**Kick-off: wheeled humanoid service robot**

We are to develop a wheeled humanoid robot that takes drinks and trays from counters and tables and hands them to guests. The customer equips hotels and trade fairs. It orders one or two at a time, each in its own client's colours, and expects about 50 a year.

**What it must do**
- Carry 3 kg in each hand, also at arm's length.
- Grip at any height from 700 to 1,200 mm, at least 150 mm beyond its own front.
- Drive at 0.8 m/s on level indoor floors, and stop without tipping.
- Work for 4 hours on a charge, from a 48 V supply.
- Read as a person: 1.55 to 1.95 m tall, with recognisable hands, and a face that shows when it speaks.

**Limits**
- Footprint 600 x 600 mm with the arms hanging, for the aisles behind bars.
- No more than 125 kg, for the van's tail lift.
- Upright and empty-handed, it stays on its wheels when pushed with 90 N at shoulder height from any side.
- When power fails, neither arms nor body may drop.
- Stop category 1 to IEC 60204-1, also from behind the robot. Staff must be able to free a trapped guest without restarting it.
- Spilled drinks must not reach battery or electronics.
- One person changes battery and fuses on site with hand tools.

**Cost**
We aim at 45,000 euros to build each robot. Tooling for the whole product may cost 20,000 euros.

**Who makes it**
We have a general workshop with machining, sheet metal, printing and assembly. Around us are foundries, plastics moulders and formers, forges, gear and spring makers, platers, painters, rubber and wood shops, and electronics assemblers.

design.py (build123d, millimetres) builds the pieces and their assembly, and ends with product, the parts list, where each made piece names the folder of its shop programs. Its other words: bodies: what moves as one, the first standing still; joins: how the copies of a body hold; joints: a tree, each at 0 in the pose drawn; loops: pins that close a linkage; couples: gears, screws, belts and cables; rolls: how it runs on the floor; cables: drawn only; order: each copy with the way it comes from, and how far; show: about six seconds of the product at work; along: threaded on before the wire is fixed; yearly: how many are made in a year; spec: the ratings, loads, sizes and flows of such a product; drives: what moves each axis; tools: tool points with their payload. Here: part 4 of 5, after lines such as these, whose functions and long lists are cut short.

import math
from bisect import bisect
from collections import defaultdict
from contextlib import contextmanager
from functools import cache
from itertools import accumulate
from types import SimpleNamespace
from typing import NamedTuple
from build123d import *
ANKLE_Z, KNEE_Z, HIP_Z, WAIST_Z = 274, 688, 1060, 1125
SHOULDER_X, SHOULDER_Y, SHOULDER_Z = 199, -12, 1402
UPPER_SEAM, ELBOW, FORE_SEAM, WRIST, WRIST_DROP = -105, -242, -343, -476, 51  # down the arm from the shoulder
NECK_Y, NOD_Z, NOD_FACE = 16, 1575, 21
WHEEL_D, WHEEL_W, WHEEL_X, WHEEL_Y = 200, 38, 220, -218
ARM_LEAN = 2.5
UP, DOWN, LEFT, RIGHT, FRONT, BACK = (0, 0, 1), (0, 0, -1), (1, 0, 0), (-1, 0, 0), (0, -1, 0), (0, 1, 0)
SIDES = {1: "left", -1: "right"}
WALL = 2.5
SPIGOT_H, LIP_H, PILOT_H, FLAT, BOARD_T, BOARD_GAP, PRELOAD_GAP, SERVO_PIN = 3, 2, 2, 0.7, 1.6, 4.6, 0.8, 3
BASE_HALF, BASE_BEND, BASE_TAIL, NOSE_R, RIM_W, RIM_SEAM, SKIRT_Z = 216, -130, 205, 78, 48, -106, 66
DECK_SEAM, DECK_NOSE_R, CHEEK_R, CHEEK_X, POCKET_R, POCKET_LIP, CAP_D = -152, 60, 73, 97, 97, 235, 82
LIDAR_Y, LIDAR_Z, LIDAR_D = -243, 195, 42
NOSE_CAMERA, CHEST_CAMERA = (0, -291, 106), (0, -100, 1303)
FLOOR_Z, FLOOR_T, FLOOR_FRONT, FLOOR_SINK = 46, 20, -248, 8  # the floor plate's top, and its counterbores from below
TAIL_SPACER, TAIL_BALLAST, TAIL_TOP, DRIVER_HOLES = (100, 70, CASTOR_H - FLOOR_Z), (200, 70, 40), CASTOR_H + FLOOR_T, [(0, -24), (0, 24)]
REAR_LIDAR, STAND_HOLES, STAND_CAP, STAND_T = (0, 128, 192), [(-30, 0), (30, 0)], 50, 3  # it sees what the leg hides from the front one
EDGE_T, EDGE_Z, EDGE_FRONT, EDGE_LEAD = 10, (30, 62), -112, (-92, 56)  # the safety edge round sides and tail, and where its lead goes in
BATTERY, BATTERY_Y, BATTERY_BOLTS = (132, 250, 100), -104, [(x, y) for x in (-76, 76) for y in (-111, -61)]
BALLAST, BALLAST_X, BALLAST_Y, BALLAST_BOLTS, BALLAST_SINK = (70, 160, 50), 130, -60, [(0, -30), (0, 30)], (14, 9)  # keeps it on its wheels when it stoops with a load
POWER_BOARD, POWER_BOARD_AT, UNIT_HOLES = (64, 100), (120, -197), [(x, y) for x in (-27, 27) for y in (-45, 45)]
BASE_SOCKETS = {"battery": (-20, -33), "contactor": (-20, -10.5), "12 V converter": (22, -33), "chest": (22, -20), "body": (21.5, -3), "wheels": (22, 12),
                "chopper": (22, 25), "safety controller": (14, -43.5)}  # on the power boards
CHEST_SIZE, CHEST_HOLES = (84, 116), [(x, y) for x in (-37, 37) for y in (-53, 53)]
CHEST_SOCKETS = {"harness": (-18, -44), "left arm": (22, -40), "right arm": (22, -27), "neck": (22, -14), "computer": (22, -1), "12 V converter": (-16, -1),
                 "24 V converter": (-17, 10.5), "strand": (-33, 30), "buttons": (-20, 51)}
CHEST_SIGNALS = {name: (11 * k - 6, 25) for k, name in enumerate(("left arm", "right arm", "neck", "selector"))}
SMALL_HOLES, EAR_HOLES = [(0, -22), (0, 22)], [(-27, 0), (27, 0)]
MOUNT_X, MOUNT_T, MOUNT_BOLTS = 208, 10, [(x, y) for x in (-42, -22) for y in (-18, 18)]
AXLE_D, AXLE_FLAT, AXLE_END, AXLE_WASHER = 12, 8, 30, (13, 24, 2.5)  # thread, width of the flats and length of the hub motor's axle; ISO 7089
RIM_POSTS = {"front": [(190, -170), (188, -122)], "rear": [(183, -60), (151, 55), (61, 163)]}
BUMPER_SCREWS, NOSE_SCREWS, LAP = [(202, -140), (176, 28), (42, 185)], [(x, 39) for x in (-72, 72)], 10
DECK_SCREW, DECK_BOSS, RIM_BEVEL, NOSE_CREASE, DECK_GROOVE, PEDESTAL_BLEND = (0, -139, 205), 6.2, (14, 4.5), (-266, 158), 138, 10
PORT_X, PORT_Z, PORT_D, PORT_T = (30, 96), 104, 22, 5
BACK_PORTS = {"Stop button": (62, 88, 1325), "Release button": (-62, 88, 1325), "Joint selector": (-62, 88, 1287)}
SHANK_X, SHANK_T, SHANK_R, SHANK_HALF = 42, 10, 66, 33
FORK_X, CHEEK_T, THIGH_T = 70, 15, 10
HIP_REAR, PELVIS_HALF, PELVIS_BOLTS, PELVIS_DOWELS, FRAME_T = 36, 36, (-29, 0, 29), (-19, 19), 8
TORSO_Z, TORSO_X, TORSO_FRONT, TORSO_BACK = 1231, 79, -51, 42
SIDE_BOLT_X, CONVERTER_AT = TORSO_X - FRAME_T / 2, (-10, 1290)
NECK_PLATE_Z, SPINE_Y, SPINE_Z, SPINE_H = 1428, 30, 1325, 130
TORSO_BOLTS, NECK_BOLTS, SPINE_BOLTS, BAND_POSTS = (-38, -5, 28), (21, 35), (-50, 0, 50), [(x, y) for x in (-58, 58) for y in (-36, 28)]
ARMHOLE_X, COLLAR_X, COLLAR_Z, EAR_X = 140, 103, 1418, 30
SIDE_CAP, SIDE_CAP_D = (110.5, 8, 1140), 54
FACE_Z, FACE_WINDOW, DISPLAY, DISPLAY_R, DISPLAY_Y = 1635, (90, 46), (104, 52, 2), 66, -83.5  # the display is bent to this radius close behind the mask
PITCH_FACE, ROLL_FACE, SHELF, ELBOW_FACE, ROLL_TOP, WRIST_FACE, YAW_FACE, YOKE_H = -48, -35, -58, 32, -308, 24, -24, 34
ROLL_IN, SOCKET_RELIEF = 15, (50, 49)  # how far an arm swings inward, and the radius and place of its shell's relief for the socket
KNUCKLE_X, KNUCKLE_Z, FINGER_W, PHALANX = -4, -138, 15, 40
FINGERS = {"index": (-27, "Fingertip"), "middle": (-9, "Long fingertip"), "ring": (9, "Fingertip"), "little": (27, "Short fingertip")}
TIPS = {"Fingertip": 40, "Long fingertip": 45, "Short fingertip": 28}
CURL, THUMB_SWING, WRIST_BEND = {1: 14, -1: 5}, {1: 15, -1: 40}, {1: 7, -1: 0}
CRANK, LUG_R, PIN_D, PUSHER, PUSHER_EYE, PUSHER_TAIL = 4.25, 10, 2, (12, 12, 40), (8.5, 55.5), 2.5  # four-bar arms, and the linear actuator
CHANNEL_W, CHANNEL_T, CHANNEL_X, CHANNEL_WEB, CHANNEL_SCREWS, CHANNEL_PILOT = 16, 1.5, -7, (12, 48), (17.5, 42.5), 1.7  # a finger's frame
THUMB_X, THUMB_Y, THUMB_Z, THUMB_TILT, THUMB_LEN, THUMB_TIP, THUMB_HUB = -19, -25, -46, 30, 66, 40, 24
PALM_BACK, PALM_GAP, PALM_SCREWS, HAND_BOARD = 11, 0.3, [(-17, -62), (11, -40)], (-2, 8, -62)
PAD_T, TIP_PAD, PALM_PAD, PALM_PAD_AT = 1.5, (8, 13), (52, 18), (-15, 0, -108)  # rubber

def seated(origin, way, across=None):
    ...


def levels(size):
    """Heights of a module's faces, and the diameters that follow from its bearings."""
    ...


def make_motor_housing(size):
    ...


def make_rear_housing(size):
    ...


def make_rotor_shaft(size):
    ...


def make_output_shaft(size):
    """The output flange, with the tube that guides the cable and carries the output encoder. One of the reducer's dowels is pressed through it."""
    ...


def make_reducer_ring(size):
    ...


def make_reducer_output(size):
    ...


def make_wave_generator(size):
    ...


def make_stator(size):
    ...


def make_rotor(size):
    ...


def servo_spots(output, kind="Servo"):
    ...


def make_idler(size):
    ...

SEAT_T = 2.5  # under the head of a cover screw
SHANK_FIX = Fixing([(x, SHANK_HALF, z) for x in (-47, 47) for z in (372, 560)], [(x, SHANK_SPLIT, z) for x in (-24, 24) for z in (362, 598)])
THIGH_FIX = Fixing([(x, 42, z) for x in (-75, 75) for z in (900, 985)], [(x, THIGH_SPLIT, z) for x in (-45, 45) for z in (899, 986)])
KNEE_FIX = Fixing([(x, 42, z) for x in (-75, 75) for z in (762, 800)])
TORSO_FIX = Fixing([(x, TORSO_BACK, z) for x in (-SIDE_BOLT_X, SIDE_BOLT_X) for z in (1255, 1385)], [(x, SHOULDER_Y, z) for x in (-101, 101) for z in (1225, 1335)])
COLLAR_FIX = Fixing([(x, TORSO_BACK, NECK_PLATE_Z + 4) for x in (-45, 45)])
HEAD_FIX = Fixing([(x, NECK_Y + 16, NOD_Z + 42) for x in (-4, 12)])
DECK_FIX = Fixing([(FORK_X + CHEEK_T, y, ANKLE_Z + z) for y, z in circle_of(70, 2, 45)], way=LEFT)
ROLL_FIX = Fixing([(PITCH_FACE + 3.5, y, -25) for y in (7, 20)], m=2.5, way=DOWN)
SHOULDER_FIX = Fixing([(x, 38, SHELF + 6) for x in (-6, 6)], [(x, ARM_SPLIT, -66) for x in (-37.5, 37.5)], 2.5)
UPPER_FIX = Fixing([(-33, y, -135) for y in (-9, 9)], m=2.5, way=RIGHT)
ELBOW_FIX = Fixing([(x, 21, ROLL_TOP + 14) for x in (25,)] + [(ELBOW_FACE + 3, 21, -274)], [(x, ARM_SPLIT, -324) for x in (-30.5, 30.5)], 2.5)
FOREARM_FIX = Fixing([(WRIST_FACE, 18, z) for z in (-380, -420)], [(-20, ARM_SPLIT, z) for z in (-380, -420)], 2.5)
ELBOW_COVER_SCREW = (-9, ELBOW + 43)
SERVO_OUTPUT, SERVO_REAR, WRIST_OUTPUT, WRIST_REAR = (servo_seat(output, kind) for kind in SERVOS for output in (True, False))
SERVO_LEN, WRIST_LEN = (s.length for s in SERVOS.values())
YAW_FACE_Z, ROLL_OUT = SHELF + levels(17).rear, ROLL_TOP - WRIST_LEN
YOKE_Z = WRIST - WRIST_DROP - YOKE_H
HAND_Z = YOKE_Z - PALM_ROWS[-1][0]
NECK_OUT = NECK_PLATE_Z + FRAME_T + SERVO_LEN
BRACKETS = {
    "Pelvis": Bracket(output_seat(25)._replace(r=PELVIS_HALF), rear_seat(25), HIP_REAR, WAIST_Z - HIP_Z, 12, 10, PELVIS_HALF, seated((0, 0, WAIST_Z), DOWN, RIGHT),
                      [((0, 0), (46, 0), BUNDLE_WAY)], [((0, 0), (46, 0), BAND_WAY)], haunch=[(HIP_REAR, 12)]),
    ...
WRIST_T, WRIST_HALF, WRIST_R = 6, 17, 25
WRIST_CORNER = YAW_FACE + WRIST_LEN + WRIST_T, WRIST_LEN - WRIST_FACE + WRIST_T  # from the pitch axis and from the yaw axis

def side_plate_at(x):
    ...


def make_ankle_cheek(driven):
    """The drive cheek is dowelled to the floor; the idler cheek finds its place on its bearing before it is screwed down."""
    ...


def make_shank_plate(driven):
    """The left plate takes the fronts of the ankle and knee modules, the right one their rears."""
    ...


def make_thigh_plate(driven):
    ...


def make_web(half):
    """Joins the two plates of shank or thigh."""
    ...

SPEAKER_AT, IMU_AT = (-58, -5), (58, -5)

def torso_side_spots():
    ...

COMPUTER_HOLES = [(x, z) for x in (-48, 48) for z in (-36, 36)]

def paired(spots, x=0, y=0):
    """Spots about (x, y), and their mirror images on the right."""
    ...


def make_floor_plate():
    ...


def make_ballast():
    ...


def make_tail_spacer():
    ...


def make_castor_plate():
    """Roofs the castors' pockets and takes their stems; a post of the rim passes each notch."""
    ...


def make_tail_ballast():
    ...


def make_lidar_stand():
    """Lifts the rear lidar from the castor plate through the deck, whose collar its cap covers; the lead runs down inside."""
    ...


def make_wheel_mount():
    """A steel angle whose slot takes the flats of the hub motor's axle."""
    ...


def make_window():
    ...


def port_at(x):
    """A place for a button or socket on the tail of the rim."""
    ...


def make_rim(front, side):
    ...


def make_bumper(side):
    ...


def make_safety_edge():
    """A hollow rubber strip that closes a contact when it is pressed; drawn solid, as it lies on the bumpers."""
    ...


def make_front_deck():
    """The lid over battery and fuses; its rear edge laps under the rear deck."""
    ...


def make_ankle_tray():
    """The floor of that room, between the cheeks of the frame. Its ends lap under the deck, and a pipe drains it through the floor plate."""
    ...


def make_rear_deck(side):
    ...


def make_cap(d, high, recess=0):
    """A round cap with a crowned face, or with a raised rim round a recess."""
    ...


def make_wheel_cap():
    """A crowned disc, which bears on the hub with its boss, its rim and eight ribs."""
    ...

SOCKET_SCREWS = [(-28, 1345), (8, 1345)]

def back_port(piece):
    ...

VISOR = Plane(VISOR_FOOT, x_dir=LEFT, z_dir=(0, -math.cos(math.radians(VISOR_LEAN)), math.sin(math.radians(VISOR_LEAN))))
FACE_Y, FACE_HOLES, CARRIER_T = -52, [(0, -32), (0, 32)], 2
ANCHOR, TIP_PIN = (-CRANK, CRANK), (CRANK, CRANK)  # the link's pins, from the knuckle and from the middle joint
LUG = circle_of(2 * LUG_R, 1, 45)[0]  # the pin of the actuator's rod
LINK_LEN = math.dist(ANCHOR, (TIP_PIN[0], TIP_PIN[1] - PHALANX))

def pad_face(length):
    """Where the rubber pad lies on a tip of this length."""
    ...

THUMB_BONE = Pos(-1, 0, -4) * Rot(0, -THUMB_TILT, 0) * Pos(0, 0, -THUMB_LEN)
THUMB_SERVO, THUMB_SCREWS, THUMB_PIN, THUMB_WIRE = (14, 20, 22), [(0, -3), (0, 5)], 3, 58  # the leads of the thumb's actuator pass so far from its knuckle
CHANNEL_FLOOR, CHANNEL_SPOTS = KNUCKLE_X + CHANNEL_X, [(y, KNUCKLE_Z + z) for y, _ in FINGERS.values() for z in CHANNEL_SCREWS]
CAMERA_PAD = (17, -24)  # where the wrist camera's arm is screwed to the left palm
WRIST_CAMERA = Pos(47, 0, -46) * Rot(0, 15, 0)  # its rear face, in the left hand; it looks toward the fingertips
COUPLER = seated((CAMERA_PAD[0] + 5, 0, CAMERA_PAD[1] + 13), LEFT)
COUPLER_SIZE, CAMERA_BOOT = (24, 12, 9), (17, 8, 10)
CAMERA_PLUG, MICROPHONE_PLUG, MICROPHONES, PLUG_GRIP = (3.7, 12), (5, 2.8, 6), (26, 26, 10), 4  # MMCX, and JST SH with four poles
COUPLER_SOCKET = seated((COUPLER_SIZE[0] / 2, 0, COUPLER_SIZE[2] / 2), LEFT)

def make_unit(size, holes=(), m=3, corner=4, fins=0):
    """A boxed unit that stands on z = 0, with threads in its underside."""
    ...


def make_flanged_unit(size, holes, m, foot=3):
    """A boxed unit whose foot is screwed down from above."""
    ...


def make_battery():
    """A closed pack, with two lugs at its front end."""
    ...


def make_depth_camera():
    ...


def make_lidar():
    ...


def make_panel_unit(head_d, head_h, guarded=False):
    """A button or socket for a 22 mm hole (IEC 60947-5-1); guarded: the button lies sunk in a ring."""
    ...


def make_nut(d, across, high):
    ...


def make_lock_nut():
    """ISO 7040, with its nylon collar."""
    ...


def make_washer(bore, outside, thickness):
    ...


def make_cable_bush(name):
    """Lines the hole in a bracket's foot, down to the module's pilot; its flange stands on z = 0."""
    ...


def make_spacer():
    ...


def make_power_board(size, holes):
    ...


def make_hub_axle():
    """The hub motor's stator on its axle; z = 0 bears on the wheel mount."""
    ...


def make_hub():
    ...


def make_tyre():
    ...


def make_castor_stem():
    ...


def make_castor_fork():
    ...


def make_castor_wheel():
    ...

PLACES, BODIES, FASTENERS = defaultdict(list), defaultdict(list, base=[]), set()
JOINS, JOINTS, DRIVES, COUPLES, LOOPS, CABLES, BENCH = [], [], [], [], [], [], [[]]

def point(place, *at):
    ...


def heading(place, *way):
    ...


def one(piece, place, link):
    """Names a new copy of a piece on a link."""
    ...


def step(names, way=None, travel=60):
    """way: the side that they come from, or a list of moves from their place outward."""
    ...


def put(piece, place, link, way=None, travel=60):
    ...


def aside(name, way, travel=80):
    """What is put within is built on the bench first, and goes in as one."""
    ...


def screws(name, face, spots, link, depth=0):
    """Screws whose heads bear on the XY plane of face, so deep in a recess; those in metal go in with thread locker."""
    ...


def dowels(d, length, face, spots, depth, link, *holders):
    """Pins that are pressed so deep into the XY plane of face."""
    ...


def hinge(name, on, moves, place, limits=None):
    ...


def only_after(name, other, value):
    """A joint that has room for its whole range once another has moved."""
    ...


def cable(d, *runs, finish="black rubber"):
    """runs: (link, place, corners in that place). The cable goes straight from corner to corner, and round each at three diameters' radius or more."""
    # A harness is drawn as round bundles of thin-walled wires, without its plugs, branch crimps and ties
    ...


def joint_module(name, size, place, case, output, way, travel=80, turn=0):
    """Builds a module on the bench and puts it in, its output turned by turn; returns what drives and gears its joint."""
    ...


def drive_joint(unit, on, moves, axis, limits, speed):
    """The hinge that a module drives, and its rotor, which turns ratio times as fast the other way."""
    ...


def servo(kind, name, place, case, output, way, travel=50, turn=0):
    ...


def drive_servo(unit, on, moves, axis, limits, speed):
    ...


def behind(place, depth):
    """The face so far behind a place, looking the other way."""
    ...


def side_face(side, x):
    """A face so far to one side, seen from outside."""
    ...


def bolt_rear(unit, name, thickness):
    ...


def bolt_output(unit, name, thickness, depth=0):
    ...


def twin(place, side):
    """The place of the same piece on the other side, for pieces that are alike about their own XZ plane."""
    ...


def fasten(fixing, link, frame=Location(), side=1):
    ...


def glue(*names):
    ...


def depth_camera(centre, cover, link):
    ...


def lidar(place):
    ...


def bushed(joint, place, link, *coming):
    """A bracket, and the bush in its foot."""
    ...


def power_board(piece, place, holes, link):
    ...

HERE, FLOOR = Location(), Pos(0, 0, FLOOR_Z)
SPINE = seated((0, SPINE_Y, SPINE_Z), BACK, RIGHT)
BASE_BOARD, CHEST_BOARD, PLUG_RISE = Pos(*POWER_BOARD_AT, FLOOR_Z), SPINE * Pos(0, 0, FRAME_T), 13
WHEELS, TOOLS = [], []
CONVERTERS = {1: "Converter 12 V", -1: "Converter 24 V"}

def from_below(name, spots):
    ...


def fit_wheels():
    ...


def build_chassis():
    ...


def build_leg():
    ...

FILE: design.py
def build_torso(waist):
    floor, shoulders = Pos(0, 0, TORSO_Z), {}
    with aside("torso", UP, 120):
        put("Torso floor", floor, "torso")
        for piece, at in (("Loudspeaker", SPEAKER_AT), ("Posture sensor", IMU_AT)):
            put(piece, floor * Pos(*at, FRAME_T), "torso", UP, 30)
            screws("ISO7380 M3x12", behind(floor * Pos(*at), 0), SMALL_HOLES, "torso")
        for side, word in SIDES.items():
            with aside(f"{word} torso side", UP, 30):
                put("Torso side", side_plate_at(side * SIDE_BOLT_X - FRAME_T / 2), "torso")
                face = twin(seated((TORSO_X, *CONVERTER_AT), LEFT, UP), side)
                put(CONVERTERS[side], face, "torso", (side, 0, 0), 30)
                screws("ISO7380 M3x12", behind(face, FRAME_T), SMALL_HOLES, "torso")
                place = twin(seated((SHOULDER_X + PITCH_FACE, SHOULDER_Y, SHOULDER_Z), LEFT, BACK), side)
                shoulders[side] = joint_module(f"{word} shoulder pitch", 20, place, "torso", f"{word} shoulder", (side, 0, 0), 30, -side * ARM_LEAN)
                bolt_rear(shoulders[side], "ISO7380 M3x16", FRAME_T)
        screws("ISO4762 M4x16", behind(floor, 0), [(side * SIDE_BOLT_X, -y) for side in SIDES for y in TORSO_BOLTS], "torso")
        put("Waist band", HERE, "torso", DOWN, 60)
        screws("TAPPING 2.9x16", floor * Pos(0, 0, FRAME_T), BAND_POSTS, "torso")
    bolt_rear(waist, "ISO7380 M4x16", FRAME_T)
    with aside("spine", BACK, 90):
        put("Spine plate", SPINE, "torso")
        put("Vision computer", behind(SPINE, 0), "torso", FRONT, 30)
        screws("ISO7380 M3x12", CHEST_BOARD, COMPUTER_HOLES, "torso")
        power_board("Chest power board", CHEST_BOARD, CHEST_HOLES, "torso")
    neck = BRACKETS["Neck bracket"]
    with aside("neck plate", UP, 40):
        put("Neck plate", Pos(0, 0, NECK_PLATE_Z), "torso")
        yaw = servo("Servo", "neck yaw", neck.place, "torso", "neck", UP)
        screws("ISO7380 M3x12", behind(neck.place, SERVO_LEN + FRAME_T), servo_spots(False), "torso")
    for side in SIDES:
        screws("ISO7380 M4x16", side_face(side, TORSO_X), [(side * y, z) for y, z in torso_side_spots()], "torso")
    bushed("Neck", neck.place, "neck", UP, 20)
    screws("ISO7380 M3x10", neck.place * Pos(0, 0, neck.t), servo_spots(True), "neck")
    nod_place = seated((NOD_FACE, NECK_Y, NOD_Z), LEFT, UP)
    nod = servo("Servo", "neck pitch", nod_place, "neck", "head", LEFT)
    screws("ISO7380 M3x10", behind(nod_place, SERVO_LEN + neck.t), servo_spots(False), "neck")
    head = BRACKETS["Head bracket"]
    with aside("head bracket", [[3, 0, 0], [0, 0, 60]]):
        put("Head bracket", head.place, "head")
        array = put("Microphone array", behind(head.place, 0), "head", UP, 15)
        screws("ISO7380 M3x10", head.place * Pos(0, 0, head.t), servo_spots(True), "head")
    screws("ISO7380 M3x10", nod_place * Pos(0, 0, head.t), servo_spots(True), "head")
    JOINS.append([put("Microphone plug", behind(head.place, MICROPHONES[2] - PLUG_GRIP), "head", UP, 8), array, "press"])
    drive_servo(yaw, "torso", "neck", neck.place, (-60, 60), 120)
    drive_servo(nod, "neck", "head", seated((0, NECK_Y, NOD_Z), LEFT), (-25, 25), 120)
    return shoulders


def panel_unit(piece, port, link):
    put(piece, port.location, link, tuple(port.z_dir), 40)
    put("Panel nut", behind(port.location, PORT_T), link, tuple(-port.z_dir), 27.5)


def dress_base():
    for front, word in ((True, "front"), (False, "rear")):
        with aside(f"shank {word} shell", [[0, -15, 0], [0, -90, 45]] if front else [[0, 40, 0], [0, 70, 25]]):
            glue(put(f"Shank lower {word} shell", HERE, "shank"), put(f"Shank upper {word} shell", HERE, "shank", UP, 10))
    fasten(SHANK_FIX, "shank")
    with aside("rear lidar", UP, 100):
        put("Lidar stand", foot := Pos(*REAR_LIDAR[:2], TAIL_TOP), "base")
        lidar(Pos(REAR_LIDAR) * Rot(0, 0, 90))
    screws("ISO4762 M3x8", foot * Pos(0, 0, STAND_T), STAND_HOLES, "base")
    for side, word in SIDES.items():
        deck = put(f"Rear deck {word}", HERE, "base", (side, 0, 0), 110)
        fasten(DECK_FIX, "base", side=side)
        # The cap is stuck on with tape, and is prised off to reach the deck's screws
        glue(put("Ankle cap", seated((side * (CHEEK_X - 2), 0, ANKLE_Z), (side, 0, 0)), "base", (side, 0, 0), 10), deck)
    bumpers = [put(f"Bumper {word}", HERE, "base", [[0, 0, 2], [side * 60, 30, 0]]) for side, word in SIDES.items()]
    screws("ISO4762 M3x8", FLOOR * Pos(0, 0, SEAT_T), paired(BUMPER_SCREWS), "base")
    fit_wheels()
    for side, word in SIDES.items():
        put(f"Front rim {word}", HERE, "base", UP, 160)
        with aside(f"{word} rear rim", UP, 150):
            put(f"Rear rim {word}", HERE, "base")
            for piece, x in zip(("Stop button", "Main switch") if side > 0 else ("Charging socket", "Service socket"), PORT_X):
                panel_unit(piece, port_at(side * x), "base")
    from_below("TAPPING 2.9x19", paired(RIM_POSTS["front"] + RIM_POSTS["rear"]))
    glue(put("Safety edge", HERE, "base", BACK, 330), *bumpers)


def fit_battery():
    """The pack slides in under the leg from the front, and is screwed down from above. Three screws free the front deck, and with it pack, plugs and fuses."""
    put("Battery", Pos(0, BATTERY_Y, FLOOR_Z), "base", FRONT, 310)
    screws("ISO4762 M5x12", Pos(0, BATTERY_Y, FLOOR_Z + 4), BATTERY_BOLTS, "base")
    with aside("front deck", [[0, -20, 0], [0, 0, 170]]):
        deck = put("Front deck", HERE, "base")
        depth_camera(NOSE_CAMERA, deck, "base")
        lidar(Pos(0, LIDAR_Y, LIDAR_Z))
    screws("ISO7380 M4x12", seated((0, FLOOR_FRONT - 4, 0), FRONT), NOSE_SCREWS, "base")
    screws("TAPPING 2.9x13", Pos(DECK_SCREW), [(0, 0)], "base")


def dress_body():
    for side, word in SIDES.items():
        put(f"Knee cheek {word}", HERE, "thigh", (side, 0, 0), 40)
    fasten(KNEE_FIX, "thigh")
    put("Thigh front shell", HERE, "thigh", FRONT, 110)
    put("Thigh rear shell", HERE, "thigh", BACK, 110)
    fasten(THIGH_FIX, "thigh")
    with aside("chest", FRONT, 110):
        shell = put("Torso front shell", HERE, "torso")
        with aside("chest panel", FRONT, 80):
            depth_camera(CHEST_CAMERA, panel := put("Chest panel", HERE, "torso"), "torso")
    with aside("back", BACK, 110):
        back = put("Torso rear shell", HERE, "torso")
        for piece in BACK_PORTS:
            panel_unit(piece, back_port(piece), "torso")
    glue(panel, shell)
    fasten(TORSO_FIX, "torso")
    put("Neck sleeve", HERE, "torso", UP, 220)
    fasten(COLLAR_FIX, "torso")
    for side, word in SIDES.items():
        glue(put("Side cap", twin(seated(SIDE_CAP, LEFT), side), "torso", (side, 0, 0), 15), back)
        put(f"Shoulder socket {word}", HERE, "torso", (side, 0, 0), 30)
        screws("TAPPING 2.2x9.5", side_face(side, ARMHOLE_X + WALL), [(side * y, z) for y, z in SOCKET_SCREWS], "torso")
    with aside("head", UP, 130):
        shell = put("Head shell", HERE, "head")
        glue(shell, *(put(f"Ear trim {word}", HERE, "head", (side, 0, 0), 45) for side, word in SIDES.items()))
        carrier = put("Display carrier", HERE, "head", FRONT, 20)
        screws("TAPPING 2.2x9.5", seated((0, FACE_Y - CARRIER_T - 1, FACE_Z), FRONT), FACE_HOLES, "head")
        glue(put("Face display", HERE, "head", FRONT, 30), carrier)
        # Mask and visor are stuck on with tape, and are prised off to reach the display
        glue(shell, put("Face mask", HERE, "head", FRONT, 50), put("Visor", VISOR.location, "head", tuple(VISOR.z_dir), 60))
    fasten(HEAD_FIX, "head")


def curled(spot, angle):
    """A point of a finger's side view, after curling by an angle."""
    c, s = math.cos(math.radians(angle)), math.sin(math.radians(angle))
    return Vector(spot[0] * c + spot[1] * s, 0, spot[1] * c - spot[0] * s)


def finger_pin(knuckle, at, length, link, holder):
    pin = put(f"ISO2338 2x{length}", knuckle * seated(at, BACK) * Pos(0, 0, -length / 2), link, heading(knuckle, *BACK), length + 4)
    FASTENERS.add(f"ISO2338 2x{length}")
    JOINS.append([pin, holder, "press"])


def build_finger(name, tip, knuckle, carrier, curl):
    """Two phalanges, the crossed link that curls the outer one, and the actuator, pinned into their frame."""
    middle, anchor, angles = curled((0, -PHALANX), curl), curled(ANCHOR, 0), [curl - 20, curl + 80]
    for _ in range(40):
        angle = sum(angles) / 2
        angles[(middle + curled(TIP_PIN, angle) - anchor).length > LINK_LEN] = angle
    eye, tip_place = middle + curled(TIP_PIN, angle), knuckle * Pos(middle) * Rot(0, angle, 0)
    inner, outer, link = (f"{name} {word}" for word in ("phalanx", "tip", "link"))
    with aside(name, heading(knuckle, *DOWN), 70):
        channel = put("Finger frame", knuckle, carrier)
        with aside(name + " linkage", heading(knuckle, *LEFT), 30):
            end = put(tip, tip_place, outer)
            stick_pad("Finger pad", tip_place * pad_face(TIPS[tip]).location, outer, end)
            put("Finger link", knuckle * seated(anchor, BACK, tuple(eye - anchor)), link, heading(knuckle, *(anchor - eye).normalized()), 20)
            finger_pin(knuckle, eye, 8, outer, end)
            bone = put("Phalanx", knuckle * Rot(0, curl, 0), inner, heading(knuckle, *curled((1, 0), curl)), 25)
            finger_pin(knuckle, middle, 14, inner, bone)
            finger_actuator(name, knuckle, carrier, curl, bone)
        for spot in ((0, 0), ANCHOR, PUSHER_EYE):
            finger_pin(knuckle, curled(spot, 0), CHANNEL_W, carrier, channel)
    hinge(outer, inner, outer, knuckle * seated(middle, BACK))
    hinge(link, carrier, link, knuckle * seated(anchor, BACK))
    LOOPS.append({"between": [link, outer], "at": point(knuckle, *eye), "axis": heading(knuckle, *BACK)})


def stick_pad(piece, place, link, holder):
    glue(put(piece, place, link, heading(place, *UP), 8), holder)


def finger_actuator(name, knuckle, carrier, curl, bone):
    """Pins an actuator's rod to the lug of a phalanx."""
    tail, pin = curled(PUSHER_EYE, 0), curled(LUG, curl)
    along, stroke = tuple((tail - pin).normalized()), lambda angle: round((tail - curled(LUG, angle)).length - (tail - pin).length, 2)
    inner, case, rod = (f"{name} {word}" for word in ("phalanx", "actuator", "rod"))
    actuator = step([one(piece, knuckle * seated(at, along, (along[2], 0, -along[0])), link) for piece, at, link in
                     (("Finger actuator", tail, case), ("Finger actuator rod", pin, rod))], heading(knuckle, *along), 15)
    finger_pin(knuckle, pin, 12, inner, bone)
    hinge(case, carrier, case, knuckle * seated(tail, BACK))
    JOINTS.append({"name": name, "type": "slide", "on": case, "moves": rod, "at": point(knuckle, *(pin + tail) / 2), "axis": heading(knuckle, *(pin - tail).normalized()),
                   "range": [stroke(0), stroke(90)]})
    hinge(inner, carrier, inner, knuckle * seated((0, 0, 0), BACK))
    LOOPS.append({"between": [inner, rod], "at": point(knuckle, *pin), "axis": heading(knuckle, *BACK)})
    DRIVES.append({"joint": name, "by": actuator, "rated": 100, "peak": 190, "speed": 14, "brake": True})


def build_hand(side, frame):
    word, curl = SIDES[side], CURL[side]
    hand, thumb = f"{word} hand", f"{word} thumb"
    at = lambda place: frame * twin(place, side)
    wire = lambda apart, *points: [cable(1, (hand, frame, [(side * (x + k * apart[0]), y + k * apart[1], z + k * apart[2]) for x, y, z in points])) for k in (-1, 1)]
    # Each actuator is drawn with its two motor leads, and without those of its position sensor
    palm = put(f"Palm {word}", frame, hand)
    for finger, (y, tip) in FINGERS.items():
        name, knuckle = f"{word} {finger}", at(Pos(KNUCKLE_X, y, KNUCKLE_Z))
        build_finger(name, tip, knuckle, hand, curl)
        wire((0.7, 0, 0), (0.3, y, KNUCKLE_Z + PUSHER_EYE[1] - PUSHER_TAIL), (0.5, y, -79), (3, 0.85 * y + 0.6, -75.5), (5, 0.4 * y + 4, -73.5), (3.5, 0.2 * y + 7, -68.5))
    screws("TAPPING 2.2x6.5", frame * side_face(-side, 1.5 - CHANNEL_FLOOR), CHANNEL_SPOTS, hand)
    stick_pad("Palm pad", at(seated(PALM_PAD_AT, RIGHT)), hand, palm)
    board = at(seated(HAND_BOARD, LEFT, BACK))
    put("Hand controller", board, hand, heading(board, *UP), 25)
    screws("TAPPING 2.2x6.5", board * Pos(0, 0, 1.5), [(0, -11), (0, 11)], hand)
    swing, pivot = at(Pos(THUMB_X, THUMB_Y, THUMB_Z) * Rot(0, 0, -90 - THUMB_SWING[side])), frame * Pos(side * THUMB_X, THUMB_Y, THUMB_Z)
    with aside(thumb + " carrier", heading(frame, -side, 0, 0), 40):
        carrier, knuckle = put("Thumb carrier", swing, thumb + " carrier"), swing * THUMB_BONE
        with aside(thumb, heading(knuckle, *LEFT), 30):
            end = put("Thumb tip", knuckle * Rot(0, curl, 0), thumb + " phalanx")
            stick_pad("Finger pad", knuckle * Rot(0, curl, 0) * pad_face(THUMB_TIP).location, thumb + " phalanx", end)
            finger_actuator(thumb, knuckle, thumb + " carrier", curl, end)
        for spot in ((0, 0), PUSHER_EYE):
            finger_pin(knuckle, curled(spot, 0), 18, thumb + " carrier", carrier)
        motor = step([one("Thumb servo", pivot, hand), one("Thumb servo shaft", swing, thumb + " carrier")], heading(frame, *UP), 12)
    screws("ISO4762 M2x6", pivot * Pos(0, 0, THUMB_SERVO[2] + SEAT_T), THUMB_SCREWS, hand)
    dowels(THUMB_PIN, 12, behind(pivot, THUMB_HUB + 7), [(0, 0)], 12, hand, palm)
    glue(motor[1], carrier)
    hinge(thumb + " swing", hand, thumb + " carrier", frame * seated((side * THUMB_X, THUMB_Y, THUMB_Z), (0, 0, -side)),
          (-THUMB_SWING[side], 90 - THUMB_SWING[side]))
    only_after(thumb, thumb + " swing", 50 - THUMB_SWING[side])
    DRIVES.append({"joint": thumb + " swing", "by": motor, "rated": 0.5, "peak": 1.2, "speed": 120, "brake": True})
    wire((0.6, -0.5, 0.6), (-12, -13, -40), (-3, -10.5, -40), (2.5, -4, -40), (3, 0, -43), (3, 2, -54.5))
    for apart in (-0.7, 0.7):
        cable(1, (hand, frame, [(side * x, y, z + apart) for x, y, z in ((1, -5, -62), (-1, -10, -62), (-8, -12.5, -62))]),
              (thumb + " carrier", knuckle, [(x, side * apart, z) for x, z in ((-12, THUMB_WIRE), (-6, THUMB_WIRE), (1, THUMB_WIRE - 0.3), (4, PUSHER_EYE[1] - PUSHER_TAIL))]))
    put(f"Palm cover {word}", frame, hand, heading(board, *UP), 15)
    screws("TAPPING 2.2x6.5", frame * side_face(side, PALM_BACK + 2), [(side * y, z) for y, z in PALM_SCREWS], hand)
    yoke = put("Hand yoke", frame * twin(seated((0, 0, YOKE_Z - HAND_Z), UP, FRONT), side), hand, heading(frame, *UP), 15)
    screws("TAPPING 2.9x13", frame * Pos(0, 0, YOKE_Z - HAND_Z + BRACKETS["Hand yoke"].foot_t), servo_spots(True), hand)
    TOOLS.append({"on": palm, "at": point(frame, -side * 35, 0, -110), "payload_kg": 3})
    if side > 0:
        with aside("wrist camera", heading(frame, *LEFT), 30):
            glue(put("Camera arm", frame, hand), coupler := put("Camera coupler", frame * COUPLER, hand, heading(frame, *LEFT), 10))
            socket = frame * COUPLER * COUPLER_SOCKET
            JOINS.append([put("Camera plug", socket * Pos(0, 0, -PLUG_GRIP), hand, heading(socket, *UP), 8), coupler, "press"])
            put("Wrist camera", frame * WRIST_CAMERA, hand, heading(frame * WRIST_CAMERA, *DOWN), 20)
            screws("ISO7380 M3x8", frame * WRIST_CAMERA * Pos(0, 0, 3), [(4, -10), (4, 10)], hand)
        screws("TAPPING 2.2x9.5", frame * seated((CAMERA_PAD[0] + 5, 0, CAMERA_PAD[1]), LEFT), [(-7, 0), (7, 0)], hand)
    return yoke


def plug(size):
    """Where the harness meets a module's drive board: in a socket on an arm's, and by a soldered lead on a leg's, whose plug lies outside the module."""
    x, y, rise = (17, 10.5, 2.7) if size > 20 else (16, 0, 6)
    return x, y, levels(size).board - BOARD_T - rise


def base_socket(name, x=0):
    """The end of a cable in a socket of the base's power board."""
    return "base", BASE_BOARD * Pos(x, 0), [(*BASE_SOCKETS[name], PLUG_RISE)]


def chest_socket(name, sockets=CHEST_SOCKETS, x=0, rise=27):
    """The same on the chest's board, and the corner above it."""
    return "torso", CHEST_BOARD * Pos(x, 0), [(*sockets[name], height) for height in (PLUG_RISE, rise)]


def ending(run):
    """The same run at the far end of a cable."""
    return *run[:2], run[2][::-1]


def abreast(runs, by):
    """One of two cables that lie side by side. runs: (link, place, the way in which they do, corners)."""
    return [(link, place * Pos(Vector(way).normalized() * by), corners) for link, place, way, corners in runs]

def build_arm(side, pitch):
    word = SIDES[side]
    frame = Pos(side * SHOULDER_X, SHOULDER_Y, SHOULDER_Z) * Rot(-ARM_LEAN, 0, 0)
    bend_back = WRIST_BEND[side]
    bent = frame * Pos(0, 0, WRIST) * Rot(bend_back, 0, 0) * Pos(0, 0, -WRIST)
    at = lambda place, frame=frame: frame * twin(place, side)
    way = lambda x, y, z, frame=frame: heading(frame, side * x, y, z)
    shoulder, upper, elbow, fore, wrist_bracket, wrist, hand = (f"{word} {link}" for link in ("shoulder", "upper arm", "lower upper arm", "upper forearm",
            "forearm", "wrist", "hand"))
    bracket = lambda name, link, *coming: put(name, at(BRACKETS[name].place), link, *coming)
    foot_t, leg_t = (lambda joint: BRACKETS[f"{joint} bracket"].foot_t), (lambda joint: BRACKETS[f"{joint} bracket"].t)
    axis = lambda z, x, y, up: frame * seated((0, 0, z), (x, side * y, side * up))
    route = lambda link, *points: (link, bent if link in (wrist, hand) else frame, [(side * x, y, z) for x, y, z in points])
    lane = lambda link, way, *points: (link, frame, (side * way[0], *way[1:]), route(link, *points)[2])

    def halves(piece, link, fixing):
        put(f"{piece} front shell {word}", frame, link, way(*FRONT), 70)
        put(f"{piece} rear shell {word}", frame, link, way(0, 1, -0.6 * (piece == "Elbow")), 70)
        fasten(fixing, link, frame, side)

    bracket("Shoulder bracket", shoulder, way(*LEFT), 20)
    bolt_output(pitch, "ISO7380 M4x16", foot_t("Shoulder"))
    roll = joint_module(f"{word} shoulder roll", 20, at(seated((0, ROLL_FACE, 0), FRONT, RIGHT)), shoulder, upper, way(*FRONT), 70, side * 90)
    bolt_rear(roll, "ISO7380 M3x16", leg_t("Shoulder"))
    put(f"Roll cover {word}", frame, shoulder, way(*FRONT), 80)
    fasten(ROLL_FIX, shoulder, frame, side)
    with aside(f"{word} arm", way(*FRONT), 20):
        bracket("Upper arm bracket", upper)
        yaw = joint_module(f"{word} upper arm yaw", 17, at(BRACKETS["Elbow bracket"].place * Rot(0, 0, -90)), upper, elbow, way(*DOWN), 20, side * 90)
        bolt_rear(yaw, "ISO7380 M3x20", foot_t("Upper arm"))
        with aside(f"{word} elbow bracket", way(*DOWN), 30):
            bushed("Elbow", at(BRACKETS["Elbow bracket"].place), elbow)
            put(f"Upper arm shell {word}", frame, elbow, way(*UP), 120)
            fasten(UPPER_FIX, elbow, frame, side)
        bolt_output(yaw, "ISO7380 M4x25", foot_t("Elbow"), 130)
        bend = joint_module(f"{word} elbow", 17, at(seated((ELBOW_FACE, 0, ELBOW), LEFT, UP)), elbow, fore, way(*LEFT), 70, 180)
        bolt_rear(bend, "ISO7380 M3x16", leg_t("Elbow"))
        put(f"Elbow cover {word}", frame, elbow, way(*LEFT), 80)
        screws("TAPPING 2.2x13", at(seated((-BRACKETS["Elbow bracket"].reach, *ELBOW_COVER_SCREW), RIGHT)), [(0, 0)], elbow, leg_t("Elbow"))
        with aside(f"{word} upper forearm", way(*LEFT), 20):
            bracket("Forearm bracket", fore)
            twist_place = at(BRACKETS["Wrist bracket"].place)
            twist = servo("Wrist servo", f"{word} forearm roll", twist_place, fore, wrist_bracket, way(*DOWN), 20)
            screws("ISO7380 M3x16", behind(twist_place, WRIST_LEN + foot_t("Forearm")), WRIST_REAR.spots, fore)
        bolt_output(bend, "ISO7380 M4x20", leg_t("Forearm"))
        bushed("Wrist", twist_place, wrist_bracket, way(*DOWN), 20)
        screws("ISO7380 M3x16", twist_place * Pos(0, 0, foot_t("Wrist")), WRIST_OUTPUT.spots, wrist_bracket)
        flex_place, tilt_place = at(seated((WRIST_FACE, 0, WRIST), LEFT, UP), bent), at(seated((0, YAW_FACE, WRIST - WRIST_DROP), FRONT, UP), bent)
        with aside(f"{word} wrist", [way(-4, 0, 0), way(0, 0, -70)]):
            link = put(f"Wrist link {word}", bent * Pos(0, 0, WRIST), wrist)
            flex = servo("Wrist servo", f"{word} wrist pitch", flex_place, wrist, wrist_bracket, way(*LEFT), turn=-side * bend_back)
            tilt = servo("Wrist servo", f"{word} wrist yaw", tilt_place, wrist, hand, way(*FRONT, bent))
            for place in (flex_place, tilt_place):
                screws("ISO7380 M3x12", behind(place, WRIST_LEN + WRIST_T), WRIST_REAR.spots, wrist)
        screws("ISO7380 M3x12", flex_place * Rot(0, 0, -side * bend_back) * Pos(0, 0, leg_t("Wrist")), WRIST_OUTPUT.spots, wrist_bracket)
    bolt_output(roll, "ISO7380 M4x20", leg_t("Upper arm"))
    with aside(f"{word} hand", [way(0, -4, 0, bent), way(0, 0, -70, bent)]):
        yoke = build_hand(side, bent * Pos(0, 0, HAND_Z))
    screws("ISO7380 M3x12", tilt_place * Pos(0, 0, BRACKETS["Hand yoke"].t), WRIST_OUTPUT.spots, hand)
    # Both caps are stuck on with tape
    glue(put("Wrist cap", at(seated((-WRIST_CORNER[1], 0, WRIST), RIGHT, DOWN), bent), wrist, way(*RIGHT), 10), link)
    glue(put("Yoke cap", tilt_place * Pos(0, 0, BRACKETS["Hand yoke"].t), hand, way(*FRONT, bent), 10), yoke)
    halves("Shoulder", upper, SHOULDER_FIX)
    halves("Elbow", fore, ELBOW_FIX)
    halves("Forearm", wrist_bracket, FOREARM_FIX)

    drive_joint(pitch, "torso", shoulder, frame * seated((side * (PITCH_FACE - 10), 0, 0), RIGHT), (-170, 170), 120)
    drive_joint(roll, shoulder, upper, axis(0, 0, -1, 0), (-ROLL_IN, 150), 120)
    drive_joint(yaw, upper, elbow, axis(UPPER_SEAM, 0, 0, 1), (-150, 150), 150)
    drive_joint(bend, elbow, fore, axis(ELBOW, -1, 0, 0), (0, 120), 150)
    drive_servo(twist, fore, wrist_bracket, axis(ROLL_OUT + 6, 0, 0, 1), (-113, 113), 180)
    drive_servo(flex, wrist_bracket, wrist, axis(WRIST, -1, 0, 0), (bend_back - 90, bend_back + 90), 180)
    drive_servo(tilt, wrist, hand, bent * seated((0, 0, WRIST - WRIST_DROP), (0, -side, 0)), (-40, 40), 180)
    only_after(tilt[0], roll.name, 12)  # a hanging hand would meet the thigh

    torso = lambda *points: ("torso", HERE, [(side * x, y, z) for x, y, z in points])
    (r, _, deep), less_deep, out = plug(20), plug(17)[2], 5.5
    pitch_x, roll_y, yaw_z, bend_x, branch = PITCH_FACE + deep, ROLL_FACE - deep, YAW_FACE_Z - less_deep, ELBOW_FACE + less_deep, ROLL_TOP + 22
    spans = [[lane("torso", UP, (pitch_x, r, 0), (pitch_x, 0, 0)), lane(shoulder, UP, (PITCH_FACE + out, -1.5, 0), (PITCH_FACE + 2, roll_y - 2, 0), (-r, roll_y, 0))],
             [lane(shoulder, UP, (-r, roll_y, 0), (0, roll_y, 0)), lane(upper, (1, 0, 1), (0, 0, 0)),
              lane(upper, LEFT, (0, ROLL_FACE - out, 0), (0, ROLL_FACE - 4, yaw_z + 5), (0, -r, yaw_z))],
             [lane(upper, LEFT, (0, -r, yaw_z), (0, 0, yaw_z)), lane(elbow, (1, 1, 0), (0, 0, -90)),
              lane(elbow, BACK, (0, 0, -137), (-30.5, 0, -174), (-30.5, 0, -205), (bend_x, 0, ELBOW + r))],
             [lane(elbow, BACK, (bend_x, 0, ELBOW + r), (bend_x, 0, ELBOW)), lane(fore, BACK, (ELBOW_FACE + out, 0, ELBOW), (ELBOW_FACE + 3.5, 0, branch), (0, 0, branch)),
              lane(wrist_bracket, BACK, (0, 0, ROLL_OUT - 12))]]
    for span in spans:
        cable(4, *abreast(span, -1.5))
    socket = route("torso", (pitch_x - 8, r + 14, -1.5), (pitch_x, r, -1.5))
    cable(4, chest_socket(f"{word} arm", rise=36 + 3 * side), torso((18, 74, 1362), (44, 56, 1398)), socket)
    cable(3, chest_socket(f"{word} arm", CHEST_SIGNALS, rise=30), torso((10, 68, 1390), (44, 50, 1404), (62, 20, 1405)), route("torso", (pitch_x, r, 0)))
    # The hand's harness leaves the pitch axis toward the hand, and passes under the link's corner: so it stays outside the forearm's edge when the hand bends back
    x, y, under = -WRIST_CORNER[1] - 2.2, WRIST_CORNER[0] + 6, WRIST - WRIST_DROP + 3
    cable(3.5, route(wrist_bracket, (0, -1.5, ROLL_OUT - 12), (0, -1.5, ROLL_OUT - 20), (WRIST_FACE + 4.7, 0, WRIST + 62), (WRIST_FACE + 4.7, 0, WRIST)),
          route(wrist, (x, 0, WRIST), (x, 0, under), (x, y, under), (2, y, WRIST - WRIST_DROP)),
          route(hand, (3, 36, HAND_Z - 7), (3, 6, HAND_Z - 47), (3, 4, HAND_Z - 54.5)))
    cable(3, route(fore, (23, -1.5, branch), (12, -3, branch - 3), (12, -4, ROLL_TOP + 1.5)))
    cable(3, route(wrist, (x, 0, WRIST - 16), (WRIST_FACE - WRIST_LEN - 1.5, 0, WRIST - 10)))
    cable(3, route(wrist, (-16, y, under - 1.5), (-3, y - 2, under + 6), (0, YAW_FACE + WRIST_LEN + 1.5, under + 8)))
    if side > 0:
        lead = [(*run[:3], run[3][k == 0:]) for span in spans for k, run in enumerate(span)]
        # The camera's lead loops behind the wrist, with slack for the hand bent forward and inward at once
        cable(3, torso((40, -12, SPINE_Z + 48), (40, -12, SHOULDER_Z + 2)), *abreast(lead, 2),
              route(wrist_bracket, (2, 6, -395), (6, 10, -432), (6, 44, -432), (2, 88, -468), (9, 104, -512), (16, 86, -548)),
              route(hand, (26.5, 36, HAND_Z - 11), (26.5, COUPLER_SIZE[0] / 2 + CAMERA_PLUG[1] - PLUG_GRIP, HAND_Z - 11)))
        x, y, z = CAMERA_BOOT
        cable(3, route(hand, (31, 4, HAND_Z - 11), (56, 6, HAND_Z - 13)), (hand, bent * Pos(0, 0, HAND_Z) * WRIST_CAMERA, [(x, y, z + 12), (x, y, z)]))


def strand(runs, across, stacked):
    """One strand of the body's harness, which runs in the plane y = 0. runs: (link, corners), a corner being x, z and 1 where the strands lie flat or 0 where bundled.
    across: the strand's y where flat; stacked: its y, and its place within the plane, where bundled."""
    links, flats, corners = zip(*((link, flat, Vector(x, 0, z)) for link, points in runs for x, z, flat in points))
    lefts = [(b - a).normalized().cross(Vector(BACK)) for a, b in zip(corners, corners[1:])]
    mitres = [(a + b) / (1 + a.dot(b)) for a, b in zip([lefts[0], *lefts], [*lefts, lefts[-1]])]
    return [(link, HERE, [tuple(corner + Vector(0, flat * across + (1 - flat) * stacked[0]) + mitre * stacked[1] * (1 - flat ** 2))])
            for link, flat, corner, mitre in zip(links, flats, corners, mitres)]


def wire_base():
    base, top = lambda *points: ("base", HERE, points), FLOOR_Z + BALLAST[2]
    port = lambda x: ("base", port_at(x).location, [(0, 0, -30), (0, 0, -45)])
    cable(7, base_socket("battery"), base((100, -228, 125), (66, -215, 125)))
    for apart in (-3, 3):
        cable(5, base_socket("contactor", apart), base((103 + apart, -207, 112), (122 + apart, -133, 112)), finish="red plastic")
    cable(4, base_socket("safety controller"), base((138, -241, 104), (156, -222, 106), (155, -135, 110), (165, -68, 110), (153, -55, 110)))
    cable(3, base_socket("chest"), base((146, -216, 120), (155, -192, 121), (156, -75, 128), (140, -48, 142), (124, -28, 142), (124, -22, top + 28)))
    cable(4, base_socket("12 V converter"), base((140, -232, 90), (120, -240, 90), (-110, -240, 92), (-110, -236, 74)))
    cable(4, base_socket("chopper"), base((135, -170, 149), (-110, -172, 149), (-110, -172, 78)))
    cable(5, base_socket("wheels"), base((134, -185, 138), (100, -140, 138), (98, 56, 143), (62, 72, 144), (34, 72, 144)))
    cable(4, base((-134, -210, 74), (-134, -208, 112), (-134, -132, 112)))
    cable(3, base((-110, -44, 112), (-100, -26, 116), (-96, 54, 143), (-62, 72, 144), (-34, 72, 144)))
    # The safety controller's leads: contactor, wheel driver, navigation computer, tilt sensor, the tail's stop button and the safety edge
    yellow = "#d8b21c plastic"
    cable(3, base((118, -62, top + 28), (118, -62, 134), (118, -77, 134)), finish=yellow)
    cable(4, base((112, -13, 116), (110, 22, 118), (100, 56, 133), (72, 66, 133), (34, 66, 133)), finish=yellow)
    cable(4, base((-140, -52, top + 34), (-136, -50, 158), (-98, 63, 161), (98, 63, 161), (140, -14, 152), (140, -20, top + 28)), finish=yellow)
    cable(3, base((-118, 0, top + 16), (-116, 4, 136), (-92, 53, 135), (90, 53, 137), (120, 26, 134), (130, -20, 138), (132, -32, top + 28)), finish=yellow)
    cable(4, port(PORT_X[0]), base((46, 147, 90), (104, 122, 90), (124, 60, 94), (120, 24, 106), (120, -13, 106)), finish=yellow)
    y, z = EDGE_LEAD
    cable(3, base((BASE_HALF - 3.5, y, z), (180, y, z), (179, y + 4, 118), (166, -40, 118), (153, -32, 118)), finish=yellow)
    cable(3, base((-116, -132, 122), (-96, -205, 128), (-72, -241, 135), (0, LIDAR_Y, 140), (0, LIDAR_Y, LIDAR_Z)))
    cable(3, base((-124, -52, top + 34), (-122, -48, 146), (-102, 56, 150), (-66, 96, 158), (0, 108, 152), (0, REAR_LIDAR[1], 152), REAR_LIDAR))
    cable(3, base((-122, -132, 108), (-122, -190, 108), (-76, -240, 106), (0, -240, 106), (0, -263, 106)))
    over_battery = lambda side: [(side * x, y, z) for x, y, z in ((44, 100, 150), (40, 38, 150), (30, -170, 156), (30, -200, 162), (30, -208, 146))]
    cable(4, port(PORT_X[1]), base((60, 122, 134), *over_battery(1)))
    cable(5, port(-PORT_X[0]), base((-26, 138, 130), *over_battery(-1)))
    cable(4, port(-PORT_X[1]), base((-64, 121, 132), (-98, 90, 132), (-128, 60, 104), (-144, 26, 102), (-162, -8, 114), (-164, -46, 116), (-153, -60, 116)))
    for side in SIDES:
        cable(5, base(*[(side * x, y, z) for x, y, z in ((34, 82, 138), (76, 82, 138), (108, 64, 134), (134, 47, 118), (170, 2, 104), (173, -170, 102),
                                                         (160, WHEEL_Y, 100), (MOUNT_X - AXLE_END, WHEEL_Y, 100))]))


def wire_body(ankle, knee, hip, waist):
    at = lambda link, *points: (link, HERE, points)
    rear, hip_rear, out = -SHANK_X - 5.5, -HIP_REAR - 5.5, FORK_X + THIGH_T + 3.5
    spine = [("base", [(89, 185, 1), (89, 205, 0.4), (79, 232, 0), (79, ANKLE_Z + 1, 0)]),
             ("shank", [(-10, ANKLE_Z, 0), (rear, ANKLE_Z, 0.85), (rear, ANKLE_Z + 45, 1), (rear, ANKLE_Z + 68, 1), (-30, ANKLE_Z + 90, 1), (-30, KNEE_Z - 90, 1),
                        (rear, KNEE_Z - 68, 1), (rear, KNEE_Z - 45, 1), (rear, KNEE_Z, 0.85), (-10, KNEE_Z, 0)]),
             ("thigh", [(78, KNEE_Z - 1, 0), (out + 2, KNEE_Z + 54, 0), (out, KNEE_Z + 90, 1), (out, HIP_Z - 75, 1), (out + 0.5, HIP_Z - 46, 0), (77, HIP_Z + 1, 0)]),
             ("pelvis", [(-4, HIP_Z, 0), (hip_rear, HIP_Z, 0.85), (hip_rear, HIP_Z + 34, 1), (hip_rear - 1.5, WAIST_Z - 6, 0), (0, WAIST_Z - 8, 0)]),
             ("torso", [(0, TORSO_Z, 0)])]
    for apart, colour in ((-1.8, "red"), (1.8, "black")):
        cable(3.5, base_socket("body", apart), at("base", (146 + apart, -198, 146), (140 + apart, -90, 148), (126 + apart, apart, 159), (89, apart, 161)),
              *strand(spine, apart + 0.5, (apart, -2.2)), at("torso", (2.2, apart, 1250 - apart), (18 + 2 * apart, 66, 1252)),
              ending(chest_socket("harness", x=-2 * apart)), finish=f"{colour} plastic")
    cable(5, at("base", (124, -18, FLOOR_Z + BALLAST[2] + 28), (124, -8, 150), (89, -5.6, 154)), *strand(spine, -5.6, (-2.2, 2)),
          at("torso", (-2, -2.2, 1256), (2, 76, 1256), (6, 78, 1300), (33, 76, 1330)), ending(chest_socket("strand", rise=32)))
    cable(4, at("base", (-112, -55, FLOOR_Z + BALLAST[2] + 34), (-108, -55, 152), (-94, 58, 156), (92, 58, 156), (89, 6.1, 158)), *strand(spine, 6.1, (2.4, 2)),
          at("torso", (-3, 2.4, 1240), (-16, 4, 1260), (-16, 4, SPINE_Z - 48)), finish="green plastic")
    along_shank = [(42, 0, 5), (68, 0, 5), (90, 0, -12), (120, 5, -12)]
    for unit, corners in ((ankle, along_shank), (knee, along_shank), (hip, [(35, 0, 5), (50, 5, 5.5)]), (waist, [(30, 0, 3), (40, 1, 22)])):
        x, y, z = plug(unit.size)
        cable(5, (unit.case, unit.place, [(x, y, z), *((r, y - inward, z - rise) for r, inward, rise in corners)]))
    neck = [("torso", HERE, BACK, [(0, NECK_Y, NECK_PLATE_Z - 14)]),
            ("neck", HERE, BACK, [(0, NECK_Y, NECK_OUT + 14), (-29.5, NECK_Y, NOD_Z - 42), (-29.5, NECK_Y, NOD_Z)]),
            ("head", HERE, BACK, [(34, NECK_Y, NOD_Z), (35, 6, NOD_Z + 40)])]
    cable(3.5, chest_socket("neck"), at("torso", (-26, 62, 1385), (-6, 36, 1402)), *abreast(neck, -1.5),
          at("head", (33, -4, FACE_Z + 2), (0, -30, FACE_Z), (0, DISPLAY_Y + DISPLAY[2], FACE_Z)))
    cable(3, at("torso", (8, NECK_Y, SPINE_Z + 48), (8, NECK_Y, 1392)), *abreast(neck, 1.8), at("head", (35, 12, FACE_Z + 9), (-6, NECK_Y, FACE_Z + 9), (-6, NECK_Y, NOD_Z + 57)))
    cable(3, chest_socket("neck", CHEST_SIGNALS, rise=24), at("torso", (-16, 54, 1386), (-9, NECK_Y + 4, 1410), (-9, NECK_Y, NECK_PLATE_Z + FRAME_T - 1.5)))
    cable(3, at("neck", (-29.5, NECK_Y - 1.5, NOD_Z - 14), (-NOD_FACE - 1.5, NECK_Y - 6, NOD_Z - 7)))
    cable(4, chest_socket("computer"), at("torso", (-40, 66, 1304), (-40, 60, 1250), (-36, 10, 1250), (-36, 10, SPINE_Z - 48)))
    cable(3, at("torso", (0, -22, CHEST_CAMERA[2]), (0, -72, CHEST_CAMERA[2])))
    for (x, y), z in ((SPEAKER_AT, 30), (IMU_AT, 14)):
        cable(3, at("torso", (1.1 * x, y, TORSO_Z + FRAME_T + z), (1.1 * x, y, 1300), (math.copysign(55, x), y, 1300)))
    cable(5, chest_socket("12 V converter", rise=31), at("torso", (44, 69, 1304), (TORSO_X + 12, 56, CONVERTER_AT[1]), (TORSO_X + 12, CONVERTER_AT[0] + 28, CONVERTER_AT[1])))
    cable(5, chest_socket("24 V converter", rise=40),
          at("torso", (-20, 80, 1334), (-42, 74, 1308), (-TORSO_X - 12, 60, 1306), (-TORSO_X - 12, CONVERTER_AT[0] + 28, 1304)))
    button = lambda piece: ("torso", back_port(piece).location, [(0, 0, -44), (0, 0, -30)])
    cable(3, chest_socket("buttons", x=-2, rise=24), at("torso", (46, 60, 1366), (62, 44, 1346)), button("Stop button"))
    cable(3, chest_socket("buttons", x=2, rise=24), at("torso", (-44, 56, 1372), (-62, 44, 1346)), button("Release button"))
    cable(3, chest_socket("selector", CHEST_SIGNALS, rise=24), at("torso", (-46, 58, 1338), (-47, 44, 1306)), button("Joint selector"))


# Supply: the 48 V, 25 Ah pack (60 A fuse; the main switch turns on its management board; its charging port is fused at 10 A) feeds the base's power board.
# A 60 A contactor switches the drives' rail (fuses: body 30 A, and behind it each arm 7.5 A, the neck 3 A and the hands' converter 3 A; wheels 15 A).
# The standing rail feeds the safety controller (5 A) and two 12 V 6 A converters (3 A each): one in the base, for the navigation computer and its sensors, and
# one in the chest (fuses: vision computer 5 A, display and selector 1 A each). The hands' converter (24 V 4 A; each hand 2 A) is in the chest too.
# Stop: the buttons on the back and on the tail, the radio stop, the safety edge and the navigation computer's watchdog go to the safety controller. By its own
# lead it has the wheel driver ramp down at 0.8 m/s2, and by CAN the joints stop. Then it cuts the torque twice over (IEC 60204-1, category 1): it opens the contactor,
# whose mirror contact it reads, and it drops the wheel driver's torque-off input and the permit line (48 V, 4 A), on which every joint's gate drive and brake live.
# The brakes of wheels, leg, waist and all arm axes close. The neck has no brake, and needs none.
# Tipping: wheel driver and parking brakes each give 6 N m a wheel at most, or 1.1 m/s2. Upright it tips forward at 4.2 m/s2, and at 2.5 with 2 x 3 kg held out.
# From the joints' encoders and the tilt sensor the safety controller works out the centre of mass with that load. It allows 1 m/s while the pose bears 2.2 m/s2,
# and 0.2 m/s down to 1.5 m/s2; leaning further, the robot stays parked. It reverses and swings its tail at 0.15 m/s, watched by the rear lidar and the safety edge.
# Release: while the keyed button on the back is held, and no stop button is pressed, the permit line is live and the contactor's main contact stays open. Its precharge
# (10 ohms, 25 W) is on, and keeps the drives' rail over the gate drivers' undervoltage limit. Only the brake that the selector names opens: the wheels', or that of
# one joint of arm, waist or leg, once its board reads the rail and has shorted the windings, against which the joint then sinks slowly.
# Where the selector names a hand, no brake opens: by CAN that hand's controller, fed from the same rail by the hands' converter, opens its fingers one by one.
# The body's harness has four strands: 48 V and its return (4 mm2 each); standing 48 V, permit and return (0.5 mm2 each) with CAN, stop and release (5 across);
# and Ethernet between the two computers. It rises through the bores of ankle, knee, hip and waist, whose boards join it by a lead and a 45 A plug outside the module,
# to the chest's power board. An arm's harness has 48 V (0.75 mm2), 24 V, CAN and permit (2 A).
# Harnesses are threaded with their contacts crimped on, and then these click into their housings; the leads of wrist camera and microphones go in before them.
# Each drive board serves its motor, its brake and its two encoders; the servo modules take 48 V, CAN and permit at their rears.
# The CAN trunk ends in 120 ohms on the chest's power board and in the safety controller.
# The navigation computer commands the wheel driver by CAN; the chopper takes the braking energy. Each hand controller runs six actuators from 24 V.
# Lidars and nose camera go to the navigation computer; chest and wrist cameras, microphones, loudspeaker and posture sensor each have a lead to the vision computer.
build_chassis()
LEG = build_leg()
SHOULDER_MODULES = build_torso(LEG[-1])
dress_base()
dress_body()
for arm_side in SIDES:
    build_arm(arm_side, SHOULDER_MODULES[arm_side])
fit_battery()
wire_base()
wire_body(*LEG)


def copies(name, piece):
    return [place * piece for place in PLACES[name]]


if __name__ == "__main__":
    assembly = Compound(children=[
        *copies("Floor plate", make_floor_plate()),  # Floor plate
        *copies("Ballast block", make_ballast()),  # Ballast block
        *copies("Tail spacer", make_tail_spacer()),  # Tail spacer
        *copies("Castor plate", make_castor_plate()),  # Castor plate
        *copies("Tail ballast", make_tail_ballast()),  # Tail ballast
        *copies("Wheel mount", make_wheel_mount()),  # Wheel mount
        *copies("Hub motor axle", make_hub_axle()),  # Hub motor axle
        *copies("Hub motor wheel", make_hub()),  # Hub motor wheel
        *copies("Tyre", make_tyre()),  # Tyre
        *copies("Axle washer", make_washer(*AXLE_WASHER)),  # Axle washer
        *copies("Axle nut", make_lock_nut()),  # Axle nut
        *copies("Wheel cap", make_wheel_cap()),  # Wheel cap
        *copies("Castor stem", make_castor_stem()),  # Castor stem
        *copies("Castor fork", make_castor_fork()),  # Castor fork
        *copies("Castor wheel", make_castor_wheel()),  # Castor wheel
        *copies("Battery", make_battery()),  # Battery
        *copies("Contactor", make_flanged_unit((40, 56, 44), EAR_HOLES, 3)),  # Contactor
        *copies("Brake chopper", make_unit((40, 56, 32), SMALL_HOLES, fins=5)),  # Brake chopper
        *copies("Converter 24 V", make_unit((52, 56, 28), SMALL_HOLES, fins=7)),  # Converter 24 V
        *copies("Converter 12 V", make_unit((52, 56, 28), SMALL_HOLES, fins=7)),  # Converter 12 V
        *copies("Wheel driver", make_flanged_unit((68, 36, 25), DRIVER_HOLES, 4)),  # Wheel driver
        *copies("Navigation computer", make_flanged_unit((46, 88, 34), UNIT_HOLES, 3)),  # Navigation computer
        *copies("Base power board", make_power_board(POWER_BOARD, UNIT_HOLES)),  # Base power board
        *copies("Chest power board", make_power_board(CHEST_SIZE, CHEST_HOLES)),  # Chest power board
        *copies("Elbow cable bush", make_cable_bush("Elbow bracket")),  # Elbow cable bush
        *copies("Wrist cable bush", make_cable_bush("Wrist bracket")),  # Wrist cable bush
        *copies("Neck cable bush", make_cable_bush("Neck bracket")),  # Neck cable bush
        *copies("Spacer", make_spacer()),  # Spacer
        *copies("Stop button", make_panel_unit(32, 20)),  # Stop button
        *copies("Release button", make_panel_unit(29, 12, True)),  # Release button
        *copies("Joint selector", make_panel_unit(24, 14)),  # Joint selector
        *copies("Safety controller", make_flanged_unit((46, 60, 28), EAR_HOLES, 3)),  # Safety controller
        *copies("Tilt sensor", make_flanged_unit((40, 30, 16), EAR_HOLES, 3)),  # Tilt sensor
        *copies("Main switch", make_panel_unit(24, 10)),  # Main switch
        *copies("Charging socket", make_panel_unit(26, 10)),  # Charging socket
        *copies("Service socket", make_panel_unit(26, 10)),  # Service socket
        *copies("Panel nut", make_nut(PORT_D, 26, 5)),  # Panel nut
        *copies("Lidar", make_lidar()),  # Lidar
        *copies("Lidar stand", make_lidar_stand()),  # Lidar stand
        *copies("Safety edge", make_safety_edge()),  # Safety edge
        *copies("Depth camera", make_depth_camera()),  # Depth camera
        *copies("Sensor window", make_window()),  # Sensor window
        *copies("Bumper left", make_bumper(1)),  # Bumper left
        *copies("Front rim left", make_rim(True, 1)),  # Front rim left
        *copies("Rear rim left", make_rim(False, 1)),  # Rear rim left
        *copies("Rear deck left", make_rear_deck(1)),  # Rear deck left
        *copies("Bumper right", make_bumper(-1)),  # Bumper right
        *copies("Front rim right", make_rim(True, -1)),  # Front rim right
        *copies("Rear rim right", make_rim(False, -1)),  # Rear rim right
        *copies("Rear deck right", make_rear_deck(-1)),  # Rear deck right
        *copies("Ankle tray", make_ankle_tray()),  # Ankle tray
        *copies("Front deck", make_front_deck()),  # Front deck
        *copies("Ankle cap", make_cap(CAP_D, 2)),  # Ankle cap
        *copies("Ankle drive cheek", make_ankle_cheek(True)),  # Ankle drive cheek
        *copies("Ankle idler cheek", make_ankle_cheek(False)),  # Ankle idler cheek
        *copies("Shank drive plate", make_shank_plate(True)),  # Shank drive plate
        *copies("Shank rear plate", make_shank_plate(False)),  # Shank rear plate
        *copies("Shank web", make_web(SHANK_X)),  # Shank web
        *copies("Thigh drive plate", make_thigh_plate(True)),  # Thigh drive plate
        *copies("Thigh idler plate", make_thigh_plate(False)),  # Thigh idler plate
        *copies("Thigh web", make_web(FORK_X)),  # Thigh web
        *copies("Motor housing 32", make_motor_housing(32)),  # Motor housing 32
        *copies("Rear housing 32", make_rear_housing(32)),  # Rear housing 32
        *copies("Rotor shaft 32", make_rotor_shaft(32)),  # Rotor shaft 32
        *copies("Output shaft 32", make_output_shaft(32)),  # Output shaft 32
        *copies("Idler 32", make_idler(32)),  # Idler 32
        *copies("Reducer ring 32", make_reducer_ring(32)),  # Reducer ring 32
        *copies("Reducer output 32", make_reducer_output(32)),  # Reducer output 32
        *copies("Wave generator 32", make_wave_generator(32)),  # Wave generator 32
        *copies("Stator 32", make_stator(32)),  # Stator 32
        *copies("Rotor 32", make_rotor(32)),  # Rotor 32
        *copies("Motor housing 25", make_motor_housing(25)),  # Motor housing 25
        *copies("Rear housing 25", make_rear_housing(25)),  # Rear housing 25
        *copies("Rotor shaft 25", make_rotor_shaft(25)),  # Rotor shaft 25
        *copies("Output shaft 25", make_output_shaft(25)),  # Output shaft 25
        *copies("Idler 25", make_idler(25)),  # Idler 25
        *copies("Reducer ring 25", make_reducer_ring(25)),  # Reducer ring 25
        *copies("Reducer output 25", make_reducer_output(25)),  # Reducer output 25
        *copies("Wave generator 25", make_wave_generator(25)),  # Wave generator 25
        *copies("Stator 25", make_stator(25)),  # Stator 25
        *copies("Rotor 25", make_rotor(25)),  # Rotor 25
        *copies("Motor housing 20", make_motor_housing(20)),  # Motor housing 20
        *copies("Rear housing 20", make_rear_housing(20)),  # Rear housing 20
        *copies("Rotor shaft 20", make_rotor_shaft(20)),  # Rotor shaft 20
        *copies("Output shaft 20", make_output_shaft(20)),  # Output shaft 20
        *copies("Reducer ring 20", make_reducer_ring(20)),  # Reducer ring 20
        *copies("Reducer output 20", make_reducer_output(20)),  # Reducer output 20
        *copies("Wave generator 20", make_wave_generator(20)),  # Wave generator 20
